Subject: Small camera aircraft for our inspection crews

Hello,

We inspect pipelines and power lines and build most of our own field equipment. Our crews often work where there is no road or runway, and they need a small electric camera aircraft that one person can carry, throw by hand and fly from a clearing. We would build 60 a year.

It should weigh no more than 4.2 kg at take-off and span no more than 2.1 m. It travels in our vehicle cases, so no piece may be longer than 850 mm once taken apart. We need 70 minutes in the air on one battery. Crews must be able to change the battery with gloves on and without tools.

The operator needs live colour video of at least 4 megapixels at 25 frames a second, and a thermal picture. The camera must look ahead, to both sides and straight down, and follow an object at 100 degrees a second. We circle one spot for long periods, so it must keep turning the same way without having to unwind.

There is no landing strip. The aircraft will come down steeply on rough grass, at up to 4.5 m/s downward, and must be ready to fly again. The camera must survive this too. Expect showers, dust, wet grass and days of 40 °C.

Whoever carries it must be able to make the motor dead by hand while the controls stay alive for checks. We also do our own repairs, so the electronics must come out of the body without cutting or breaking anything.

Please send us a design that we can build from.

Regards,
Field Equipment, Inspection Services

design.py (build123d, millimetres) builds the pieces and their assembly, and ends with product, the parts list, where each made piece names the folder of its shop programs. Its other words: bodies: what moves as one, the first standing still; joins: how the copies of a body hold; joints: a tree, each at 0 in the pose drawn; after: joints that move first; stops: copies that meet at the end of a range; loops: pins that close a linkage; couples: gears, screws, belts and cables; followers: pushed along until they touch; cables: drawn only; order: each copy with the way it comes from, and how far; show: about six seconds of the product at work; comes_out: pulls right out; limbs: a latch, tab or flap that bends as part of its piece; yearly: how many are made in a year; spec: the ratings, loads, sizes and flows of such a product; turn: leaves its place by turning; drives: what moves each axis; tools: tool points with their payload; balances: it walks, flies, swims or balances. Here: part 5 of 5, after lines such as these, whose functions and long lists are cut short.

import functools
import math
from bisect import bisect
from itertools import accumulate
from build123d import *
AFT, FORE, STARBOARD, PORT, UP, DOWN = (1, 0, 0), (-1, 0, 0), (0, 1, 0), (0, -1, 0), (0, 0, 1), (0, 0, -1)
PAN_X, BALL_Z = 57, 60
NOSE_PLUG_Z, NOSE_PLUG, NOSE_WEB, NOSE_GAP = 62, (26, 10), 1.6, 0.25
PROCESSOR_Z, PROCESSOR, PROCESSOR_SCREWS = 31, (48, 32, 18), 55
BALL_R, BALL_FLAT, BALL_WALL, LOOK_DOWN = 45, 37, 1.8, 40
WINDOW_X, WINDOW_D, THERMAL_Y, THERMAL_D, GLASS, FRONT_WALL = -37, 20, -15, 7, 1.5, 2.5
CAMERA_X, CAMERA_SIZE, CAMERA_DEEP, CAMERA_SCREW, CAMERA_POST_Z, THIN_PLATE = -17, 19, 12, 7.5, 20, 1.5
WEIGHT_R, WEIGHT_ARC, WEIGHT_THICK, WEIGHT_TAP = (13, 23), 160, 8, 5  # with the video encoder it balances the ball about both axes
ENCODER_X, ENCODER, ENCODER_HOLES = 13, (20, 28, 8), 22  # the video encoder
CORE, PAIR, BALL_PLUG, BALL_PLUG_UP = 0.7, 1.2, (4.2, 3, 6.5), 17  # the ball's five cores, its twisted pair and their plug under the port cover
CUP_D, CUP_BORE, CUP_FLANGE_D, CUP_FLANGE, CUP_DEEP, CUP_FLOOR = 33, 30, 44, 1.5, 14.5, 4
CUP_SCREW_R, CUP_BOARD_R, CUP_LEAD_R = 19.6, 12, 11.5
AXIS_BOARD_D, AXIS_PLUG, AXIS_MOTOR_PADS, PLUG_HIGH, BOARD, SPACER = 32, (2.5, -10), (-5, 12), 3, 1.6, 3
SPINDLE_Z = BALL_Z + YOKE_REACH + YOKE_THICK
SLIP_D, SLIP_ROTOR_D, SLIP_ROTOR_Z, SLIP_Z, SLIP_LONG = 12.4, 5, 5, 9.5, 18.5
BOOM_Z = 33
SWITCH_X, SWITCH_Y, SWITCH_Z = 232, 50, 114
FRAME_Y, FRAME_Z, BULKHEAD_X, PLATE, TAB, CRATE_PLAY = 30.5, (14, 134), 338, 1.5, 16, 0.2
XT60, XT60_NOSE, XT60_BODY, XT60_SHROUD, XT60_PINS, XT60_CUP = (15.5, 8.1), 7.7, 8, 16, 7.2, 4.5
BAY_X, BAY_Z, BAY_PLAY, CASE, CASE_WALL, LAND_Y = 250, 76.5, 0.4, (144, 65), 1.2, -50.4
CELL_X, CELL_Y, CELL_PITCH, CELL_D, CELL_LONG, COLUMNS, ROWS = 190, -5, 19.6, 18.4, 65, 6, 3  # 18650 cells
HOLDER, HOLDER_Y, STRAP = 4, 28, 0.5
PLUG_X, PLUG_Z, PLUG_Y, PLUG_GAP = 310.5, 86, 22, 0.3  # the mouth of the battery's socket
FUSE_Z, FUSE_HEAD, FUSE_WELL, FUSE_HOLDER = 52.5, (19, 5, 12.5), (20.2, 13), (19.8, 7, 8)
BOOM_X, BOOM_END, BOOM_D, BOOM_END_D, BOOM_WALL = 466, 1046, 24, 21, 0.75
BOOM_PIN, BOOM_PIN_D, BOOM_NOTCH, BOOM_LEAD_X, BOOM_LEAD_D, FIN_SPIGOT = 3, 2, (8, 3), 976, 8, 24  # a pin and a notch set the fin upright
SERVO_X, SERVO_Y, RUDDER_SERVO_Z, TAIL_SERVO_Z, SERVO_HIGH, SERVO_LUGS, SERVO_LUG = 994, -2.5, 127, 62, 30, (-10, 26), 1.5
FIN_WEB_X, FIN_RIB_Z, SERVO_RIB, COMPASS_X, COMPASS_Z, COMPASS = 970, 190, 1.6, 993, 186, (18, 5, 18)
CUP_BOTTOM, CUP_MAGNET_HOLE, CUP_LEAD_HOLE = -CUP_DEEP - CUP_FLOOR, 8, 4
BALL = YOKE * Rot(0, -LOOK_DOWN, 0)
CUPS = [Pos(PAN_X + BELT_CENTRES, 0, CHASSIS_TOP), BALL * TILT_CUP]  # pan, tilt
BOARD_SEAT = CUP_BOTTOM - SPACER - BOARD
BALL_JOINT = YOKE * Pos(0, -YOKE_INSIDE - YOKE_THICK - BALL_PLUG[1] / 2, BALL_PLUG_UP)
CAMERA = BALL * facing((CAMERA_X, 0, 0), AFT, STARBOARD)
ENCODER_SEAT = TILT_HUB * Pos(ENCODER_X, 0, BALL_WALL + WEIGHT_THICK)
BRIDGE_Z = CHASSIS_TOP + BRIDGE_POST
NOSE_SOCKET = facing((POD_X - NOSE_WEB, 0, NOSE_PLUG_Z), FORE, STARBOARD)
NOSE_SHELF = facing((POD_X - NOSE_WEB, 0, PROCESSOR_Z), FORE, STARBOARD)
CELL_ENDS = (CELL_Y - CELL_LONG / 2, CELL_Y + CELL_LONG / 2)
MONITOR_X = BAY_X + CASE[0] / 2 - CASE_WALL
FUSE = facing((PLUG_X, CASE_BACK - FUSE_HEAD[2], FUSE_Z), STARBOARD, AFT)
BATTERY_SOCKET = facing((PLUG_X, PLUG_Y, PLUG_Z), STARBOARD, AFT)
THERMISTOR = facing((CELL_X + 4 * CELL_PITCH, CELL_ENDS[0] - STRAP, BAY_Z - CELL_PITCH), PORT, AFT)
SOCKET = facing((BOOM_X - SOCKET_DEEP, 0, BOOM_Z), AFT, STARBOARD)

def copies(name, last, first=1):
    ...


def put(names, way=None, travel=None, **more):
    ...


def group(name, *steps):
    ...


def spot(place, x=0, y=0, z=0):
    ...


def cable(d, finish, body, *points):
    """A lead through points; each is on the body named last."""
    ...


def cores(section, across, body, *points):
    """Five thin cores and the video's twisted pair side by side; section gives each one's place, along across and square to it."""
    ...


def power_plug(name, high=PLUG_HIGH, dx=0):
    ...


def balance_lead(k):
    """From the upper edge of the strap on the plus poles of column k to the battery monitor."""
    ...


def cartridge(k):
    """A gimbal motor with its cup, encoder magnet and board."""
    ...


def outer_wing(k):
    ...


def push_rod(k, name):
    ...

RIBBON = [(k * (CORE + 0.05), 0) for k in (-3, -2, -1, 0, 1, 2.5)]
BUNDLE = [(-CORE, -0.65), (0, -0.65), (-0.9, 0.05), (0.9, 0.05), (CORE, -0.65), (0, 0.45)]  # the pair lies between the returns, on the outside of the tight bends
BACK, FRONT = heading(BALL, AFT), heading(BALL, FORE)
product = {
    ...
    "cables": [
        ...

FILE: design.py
        *[cable(1.2, "grey rubber", "airframe", (SWITCH_X + 4.3, 37.5, SWITCH_Z + d), (250 + d, 37.5, SWITCH_Z - 3 + d), (268 + d, 38, 90), (270 + d, 38, 44), (270 + d, 35, 34), (270 + d, 28, 32), power_plug("switch", dx=d)) for d in (-0.7, 0.7)],
        cable(3, "grey rubber", "airframe", power_plug("servos"), (318, -21, 34), (BULKHEAD_X, -14, 38), (360, -4, 36), (376, 0, BOOM_Z), spot(SOCKET, z=-18)),
        *[cable(1.1, colour, "airframe", spot(SOCKET, dy, dz, 12), (BOOM_X + BOOM_PIN, dy, BOOM_Z + 4.5 + dz), (520, dy, BOOM_Z + dz), (955, dy, BOOM_Z - 1 + dz), (972 - dz, dy, BOOM_Z + 2.5 + dz), (BOOM_LEAD_X + 1 - dz, dy, 46),
                (977 - dz, dy - 3.6, 64), (977 - dz, dy - 4, z - 9), (980.5 - dz, dy - 3.4, z - 2 + dz), (SERVO_X - 7, SERVO_Y + 1, z + dz))
          for dy, z in ((-0.7, RUDDER_SERVO_Z - 24), (0.7, TAIL_SERVO_Z + 26)) for dz, colour in ((-1.2, "black rubber"), (0, "red rubber"), (1.2, "yellow rubber"))],
        cable(1.6, "grey rubber", "airframe", spot(SOCKET, 0, 2.8, 12), (BOOM_X + BOOM_PIN, 0, BOOM_Z + 7.3), (520, 0, BOOM_Z + 2.8), (955, 0, BOOM_Z + 1.8), (969.5, 0, BOOM_Z + 4.6), (BOOM_LEAD_X - 2, 0, 46),
              (973.5, -3.6, 64), (973.5, -3.8, 77), (973.5, -3.6, 112), (978, -1.5, 150), (991, 0, 176), (COMPASS_X, 0, COMPASS_Z)),
        cable(3, "grey rubber", "airframe", power_plug("nose"), (247, 9, 34), (238, 21, 37), (226, 26, 36.5), (188, 26, 36.5), (175, 20, 37), (172.5, 8, 42), (172.5, 1, 49), (172.5, 0, NOSE_PLUG_Z - NOSE_PLUG[1] / 2)),
        cable(3, "grey rubber", "airframe", spot(NOSE_SHELF, 20, -PROCESSOR[1] / 2, 5), spot(NOSE_SOCKET, 20, 7, 5), spot(NOSE_SOCKET, 18, 1.5, 5), spot(NOSE_SOCKET, NOSE_PLUG[0] / 2, 0, 5)),
        cable(3, "grey rubber", "airframe", spot(NOSE_SOCKET, -5, 0, 15), (146, -6, NOSE_PLUG_Z + 2), (139, -9, 75), spot(CUPS[0], *AXIS_PLUG, BOARD_SEAT - PLUG_HIGH)),
        *cores(RIBBON, STARBOARD, "airframe", (PAN_X, 0, BRIDGE_Z + THIN_PLATE), (PAN_X + 0.4, 0, 138.8), (PAN_X + 1.7, 0, 140.3), (PAN_X + 4, 0, 141.1), (PAN_X + 7, 0, 141.1), (83, 0, 141.1), (86, 0, 141), (94, 0, 138), (97, 0, 131), (98, 0, 118),
               (103, 0, 106), (112, 0, 96), (119, 1, 86), (131, 3, 72), (144, 5, NOSE_PLUG_Z + 2), spot(NOSE_SOCKET, 5, 0, 15)),
        *[cable(0.9, "black rubber", body, spot(place, AXIS_MOTOR_PADS[0] + 2.6 * k, AXIS_MOTOR_PADS[1] - 0.4 * (k < 0), BOARD_SEAT + BOARD), spot(place, k, CUP_LEAD_R, CUP_BOTTOM - 0.5), spot(place, k, CUP_LEAD_R, -CUP_DEEP))
          for place, body in zip(CUPS, ("airframe", "ball")) for k in (-1, 0, 1)],
        *cores(BUNDLE, FORE, "yoke", *((PAN_X, y, z) for y, z in ((0, SPINDLE_Z + SLIP_ROTOR_Z), (-0.4, 113.2), (-1.5, 111.9), (-3.5, 111.1), (-6, 111), (-17, 110.9), (-21, 110), (-24, 107.9), (-39.3, 92.6), (-41.6, 89.2), (-42.4, 86))),
               spot(BALL_JOINT, z=BALL_PLUG[2])),
        *cores(BUNDLE, AFT, "yoke", spot(BALL_JOINT, z=-BALL_PLUG[2]), *((PAN_X, y, BALL_Z + z) for y, z in ((-43.3, 8), (-43.35, 5.5), (-43.25, 3.1), (-42.1, 1), (-39.9, -0.1), (-37, 0), (-29, 0))),
               "ball", spot(BALL, 0, -18, 0), spot(BALL, 3, -4, 7), spot(CUPS[1], *AXIS_PLUG, BOARD_SEAT - PLUG_HIGH)),
        *[cable(d, colour, "ball", spot(ENCODER_SEAT, dx - 5, 7, ENCODER[2]), spot(BALL, 8 + dx, -13, -7), spot(BALL, AXIS_PLUG[0] + dx, 2, AXIS_PLUG[1]), spot(CUPS[1], AXIS_PLUG[0] + dx, -AXIS_PLUG[1], BOARD_SEAT - PLUG_HIGH))
          for d, dx, colour in ((CORE, -1.5, "red rubber"), (CORE, -0.5, "black rubber"), (PAIR, 1, "blue rubber"))],
        cable(2, "grey rubber", "ball", spot(CAMERA, 0, -3, CAMERA_DEEP), spot(BALL, 2, 0, -3), spot(BALL, 12, -3.5, -1.5), spot(BALL, 17, -13, 0), spot(ENCODER_SEAT, 4, 0, ENCODER[2])),
        *[cable(0.9, colour, "ball", spot(BALL, WINDOW_X + FRONT_WALL + 7, THERMAL_Y, d), spot(BALL, -19, -15, d), spot(BALL, -13, -13.5, d), spot(CAMERA, -CAMERA_SIZE / 2, d, 8)) for d, colour in ((-0.5, "red rubber"), (0.5, "black rubber"))],
        cable(3, "black rubber", "battery", (CELL_X, CELL_ENDS[0] - STRAP, BAY_Z), (204, -41.5, BAY_Z + 3), (240, -42, BAY_Z + 8), (294, -42, BAY_Z + 8), (307, -37, BAY_Z + 8), (MONITOR_X - 6, -28, BAY_Z + 8)),
        cable(3, "red rubber", "battery", (CELL_X + (COLUMNS - 1) * CELL_PITCH, CELL_ENDS[0] - STRAP, BAY_Z - 2), (297, -41, BAY_Z - 2), (304, -33, BAY_Z - 6), (304, -12, FUSE_Z + 3), (305, 1, FUSE_Z), spot(FUSE, -4.6, 0, -FUSE_HOLDER[2])),
        cable(3, "red rubber", "battery", spot(FUSE, 4.6, 0, -FUSE_HOLDER[2]), (313.5, 4, FUSE_Z - 0.5), (311, -4, FUSE_Z + 4), (308.5, -7, 69), (307, -5, PLUG_Z - 6), (307, 3, PLUG_Z), spot(BATTERY_SOCKET, -XT60_PINS / 2, 0, -PLUG_GAP - XT60_BODY - XT60_CUP)),
        *[balance_lead(k) for k in range(COLUMNS)],
        *[cable(0.6, "white rubber", "battery", spot(THERMISTOR, 2, d, 0.5), (276, -41, 56 + d), (292, -43, 54 + d), (308, -40, 56 + d), (MONITOR_X - 6, -33, 60 + d)) for d in (-0.5, 0.5)],
        cable(3, "black rubber", "battery", (MONITOR_X - 6, -20, PLUG_Z - 6), (310, -14, PLUG_Z - 3), (310.5, -4, PLUG_Z), (312.5, 4, PLUG_Z), spot(BATTERY_SOCKET, XT60_PINS / 2, 0, -PLUG_GAP - XT60_BODY - XT60_CUP)),
    ],
    "order": [
        group("lower deck", put("Lower tray-1"), put(copies("Power board nut", 4) + copies("Radio nut", 4), DOWN, 8), put(copies("Power board spacer", 4), UP, 6), put("Power board-1", UP, 10), put(copies("Power board screw", 4), UP, 14),
              put("Radio-1", UP, 10), put(copies("Radio screw", 4), UP, 20)),
        group("upper deck", put("Autopilot-1"), put(copies("Damper", 4), DOWN, 8), put("Upper tray-1", DOWN, 10), put(copies("Damper nut", 4), DOWN, 8), put("Satellite receiver-1", UP, 10)),
        group("carrier", put("Socket carrier-1"), put("Battery socket-1", PORT, 22)),
        group("crate", put("Starboard frame-1"), put("@carrier", STARBOARD, 15), put(["Antenna-2", *copies("Carrier screw", 2)], STARBOARD, 15), put(copies("Carrier nut", 2), PORT, 6), put("Controller socket-1", PORT, 10),
              put("@lower deck", PORT, 10), put("@upper deck", PORT, 10), put(copies("Battery rail", 2), PORT, 10), put("Port frame-1", PORT, 10), put("Antenna-1", PORT, 10),
              put("Controller plug-1", UP, 10)),  # it comes out of the pod on its leads, and is mated before the crate slides in
        group("motor", put("Motor plate-1"), put(["Motor base-1", "Motor windings-1", "Motor bell-1"], AFT, 10), put(copies("Motor screw", 2), FORE, 10),
              put("Cooling plate-1", FORE, 10), put(copies("Cooling plate washer", 2), FORE, 5), put(copies("Cooling plate screw", 2), FORE, 12), put("Motor controller-1", DOWN, 15)),
        group("socket", put("Boom socket-1"), put(["Boom key-1", "Boom coupler-1"], FORE, 15)),
        group("nose frame", put("Nose frame-1"), put(copies("Nose insert", 2), PORT, 8), put(copies("Nose insert", 4, 3), STARBOARD, 8), put("Nose socket-1", FORE, 20),
              put("Video processor-1", FORE, 15), put(copies("Processor screw", 2), FORE, 25)),
        group("saddle", put("Saddle-1"), put(["Wing insert-1", *copies("Wing pin", 2)], UP, 12), put("Thumb screw-1", DOWN, 20)),  # it stays captive, and is run up into the wing later
        put("Starboard shell-1"), put("Enable switch-1", STARBOARD, 20), put("Switch nut-1", PORT, 15),
        put("Bulkhead-1", PORT, 50), put("@socket", PORT, 30), put(copies("Shell dowel", 3), PORT, 15), put("Port shell-1", PORT, 70),
        put("Pitot insert-1", STARBOARD, 15), put("Pitot tube-1", FORE, 20), put("Pitot screw-1", STARBOARD, 15), put(copies("Frame insert", 4), FORE, 15),
        put("Belly pad-1", DOWN, 10), put("@saddle", UP, 25), put(copies("Saddle screw", 4), UP, 20),
        put(copies("Catch insert", 2), PORT, 8), put(copies("Catch washer", 2), PORT, 8),
        put(copies("Motor plate insert", 4), AFT, 40), put("@motor", AFT, 120), put(copies("Motor plate screw", 4), AFT, 40),
        put("@crate", FORE, 175), put("@nose frame", FORE, 20), put(copies("Frame screw", 4), FORE, 30),

        group("propeller", put("Propeller hub-1"), put(copies("Blade", 2), AFT, 20), put("Blade screw-1", UP, 20), put("Blade screw-2", DOWN, 20), put("Blade nut-1", DOWN, 8), put("Blade nut-2", UP, 8)),
        put("Propeller adapter-1", AFT, 25), put("@propeller", AFT, 25), put("Spinner-1", AFT, 15),

        cartridge(0), cartridge(1),
        group("slip ring", put("Slip ring bridge-1"), put(["Slip ring stator-1", "Slip ring rotor-1"], DOWN, 10), put("Rotor sleeve-1", DOWN, 6)),
        group("pan head", put("Chassis-1"), put(copies("Chassis grommet", 6), UP, 8), put(copies("Roof nut", 6), DOWN, 10),
              put(["Pan bearing outer ring-1", "Pan bearing inner ring-1"], UP, 15), put("Pan shim-1", UP, 10), put(["Pan bearing outer ring-2", "Pan bearing inner ring-2"], UP, 10), put("Pan spindle-1", DOWN, 25), put("Pan pulley-1", UP, 15), put("Set screw-1", AFT, 10),
              put("@pan drive", UP, 30), put(copies("Pan cup screw", 3), UP, 10), put("Belt-1", UP, 10), put("Motor pulley-1", UP, 15), put(copies("Pulley screw", 4), UP, 20), put(copies("Pan cup nut", 3), DOWN, 8),
              put(copies("Standoff", 2), UP, 10), put("@slip ring", UP, 30), put(copies("Bridge screw", 2), UP, 10)),
        group("camera", put("Camera plate-1"), put("Colour camera-1", BACK, 20), put(copies("Camera screw", 2), FRONT, 20)),
        group("weight", put("Balance weight-1"), put("Video encoder-1", STARBOARD, 10), put(copies("Video encoder screw", 2), STARBOARD, 15)),  # on heat-conducting paste
        group("ball lead", put("Ball socket-1"), put("Ball plug-1", DOWN, 5)),
        group("ball", put("Ball shell-1"), put(copies("Cap insert", 4), BACK, 8), put(copies("Camera insert", 2), BACK, 50), put(copies("Cup insert", 3), STARBOARD, 10), put(["Camera window-1", "Thermal window-1"], FRONT, 15), put("Thermal camera-1", BACK, 8), put("Thermal clamp-1", BACK, 12), put(copies("Thermal screw", 2), BACK, 20),
              put("@weight", path=[[0, BALL_FLAT - BALL_WALL - WEIGHT_THICK / 2, 0], [round(40 * v, 2) for v in BACK]]),
              put("@camera", BACK, 65), put(copies("Camera plate screw", 2), BACK, 50), put("Tilt hub-1", PORT, 12), put(["Tilt bearing outer ring-1", "Tilt bearing inner ring-1"], PORT, 10),
              put("@tilt drive", STARBOARD, 30), put(copies("Tilt cup screw", 3), STARBOARD, 10), put("Cap seal-1", BACK, 8), put("Ball cap-1", BACK, 10), put(copies("Cap washer", 4), BACK, 12), put(copies("Cap screw", 4), BACK, 16)),
        group("nose", put("Hood-1"), put(["Vent membrane-1", *copies("Post washer", 6)], DOWN, 5), put("@pan head", AFT, 140), put(copies("Roof screw", 6), UP, 35), put("Well roof-1", path=[[0, 0, -35], [-120, 0, 0]]), put(copies("Well screw", 4), DOWN, 12),
              put("Yoke-1", DOWN, 110), put(copies("Yoke screw", 4), DOWN, 30), put("@ball", DOWN, 105), put("Bell pilot-1", STARBOARD, 8),
              put("Tilt axle-1", PORT, 14), put("Axle bush-1", PORT, 15), put("@ball lead", PORT, 5),  # the axle is slipped over the plug of the closed ball
              put("Arm cover-1", path=[[0, -3.5, 0], [0, 0, -45]]), put("Arm cover-2", path=[[0, 3.5, 0], [0, 0, -45]]), put(copies("Axle screw", 4), PORT, 12), put(copies("Arm screw", 4), STARBOARD, 12)),
        put("Nose plug-1", FORE, 10), put("@nose", FORE, 30), put(copies("Nose screw", 2), PORT, 10), put(copies("Nose screw", 4, 3), STARBOARD, 10),

        push_rod(0, "Rudder"), push_rod(1, "Tailplane"),
        group("ferrule", put("Boom ferrule-1"), put("Boom plug-1", AFT, 100), put("Boom pin-1", PORT, 30)),
        group("tailplane", put("Tailplane-1"), put("Tail spar-1", DOWN, 10), put("Rocker-1", DOWN, 35)),
        group("tail", put("Fin-1"), put("Pivot bush-1", PORT, 8), put("Pivot bush-2", STARBOARD, 8), put("Compass-1", path=[[0, 0, -68], [0, -20, 0]]), put("Compass screw-1", PORT, 10), put(["Servo-1", "Servo horn-1"], PORT, 20), put(["Servo-2", "Servo horn-2"], PORT, 20), put(copies("Servo screw", 4), PORT, 15),
              put("Servo hatch-1", PORT, 20), put(copies("Hatch screw", 2), PORT, 10), put("Rudder-1", AFT, 45), put("Hinge pin-1", UP, 210), put("@tailplane", AFT, 45),
              put("Pivot pin-1", path=[[0, -24, 0], [0, 0, -10]]), put(copies("Pivot clip", 2), DOWN, 8),
              put("@Rudder link", UP, 10), put(["Horn screw-1", "Lever screw-1"], UP, 15), put("Lever nut-1", DOWN, 5), put("@Tailplane link", PORT, 15), put("Horn screw-2", DOWN, 10), put("Lever nut-2", AFT, 10), put("Lever screw-2", PORT, 15),
              put("Boom-1", FORE, 40), put("@ferrule", FORE, 35)),
        put("@tail", AFT, 70), put("Boom screw-1", PORT, 10), put("Boom screw-2", STARBOARD, 10),

        *outer_wing(0), *outer_wing(1),
        group("centre wing", put("Centre panel-1"), put("Wing mount-1", DOWN, 25), put("Wing insert-2", DOWN, 10), put("Centre spar-1", DOWN, 20), put("Centre skin-1", DOWN, 10),
              put("Joint rib-1", PORT, 10), put("Joint rib-2", STARBOARD, 10), put(["Wing magnet-1", "Wing magnet-5"], PORT, 8), put(["Wing magnet-2", "Wing magnet-6"], STARBOARD, 8)),
        put("@centre wing", UP, 20), put("Wing screw-1", UP, 25), put("@Port wing", PORT, 90), put("@Starboard wing", STARBOARD, 90),

        group("cells", put("Cell holder-2"), put(copies("Cell", COLUMNS * ROWS), PORT, 15), put("Cell holder-1", PORT, 12),
              put(["Series strap-1", "Series strap-3", "Series strap-5"], STARBOARD, 8), put(["Series strap-2", "Series strap-4", *copies("End strap", 2)], PORT, 8), put("Thermistor-1", PORT, 5)),
        group("battery", put("Battery case-1"), put(["Battery plug-1", "Fuse holder-1"], STARBOARD, 30), put("Battery monitor-1", PORT, 70), put("@cells", PORT, 85), put("Battery lid-1", PORT, 10), put("Battery fuse-1", STARBOARD, 22)),
        put("@battery", PORT, 110), put(copies("Catch", 2), PORT, 10), put(copies("Catch screw", 2), PORT, 15),
    ],
    "show": [
        {"move": {"rudder": 25, "tailplane": 20, "tilt": 45}, "seconds": 1},
        {"move": {"rudder": -25, "tailplane": -20, "pan": 70, "propeller": 360}, "seconds": 1},
        {"move": {"rudder": 0, "tailplane": 0, "pan": -70, "tilt": 10, "propeller": 1440}, "seconds": 1.4, "steady": True},
        {"move": {"rudder": 12, "pan": 0, "tilt": -50, "propeller": 2520}, "seconds": 1.2, "steady": True},
        {"move": {"rudder": 0, "tailplane": -45, "pan": 180, "tilt": 40, "propeller": 2880}, "seconds": 1.2},
        {"move": {"first blade": 90, "second blade": 90}, "seconds": 0.6},
    ],
    "spec": {"grams": 3500, "volts": 21.6,  # the loads are the wing's lift at 4 g, less its own weight, and battery and gimbal when the pad stops a landing at 75 g
             "loads": [{"on": "Centre spar-1", "newtons": 42, "way": list(UP)}, *({"on": name, "newtons": 31, "way": list(UP)} for name in copies("Outer spar", 2)),
                       {"on": "Battery case-1", "newtons": 750, "way": list(DOWN)}, {"on": "Yoke-1", "newtons": 210, "way": list(DOWN)}]},
}
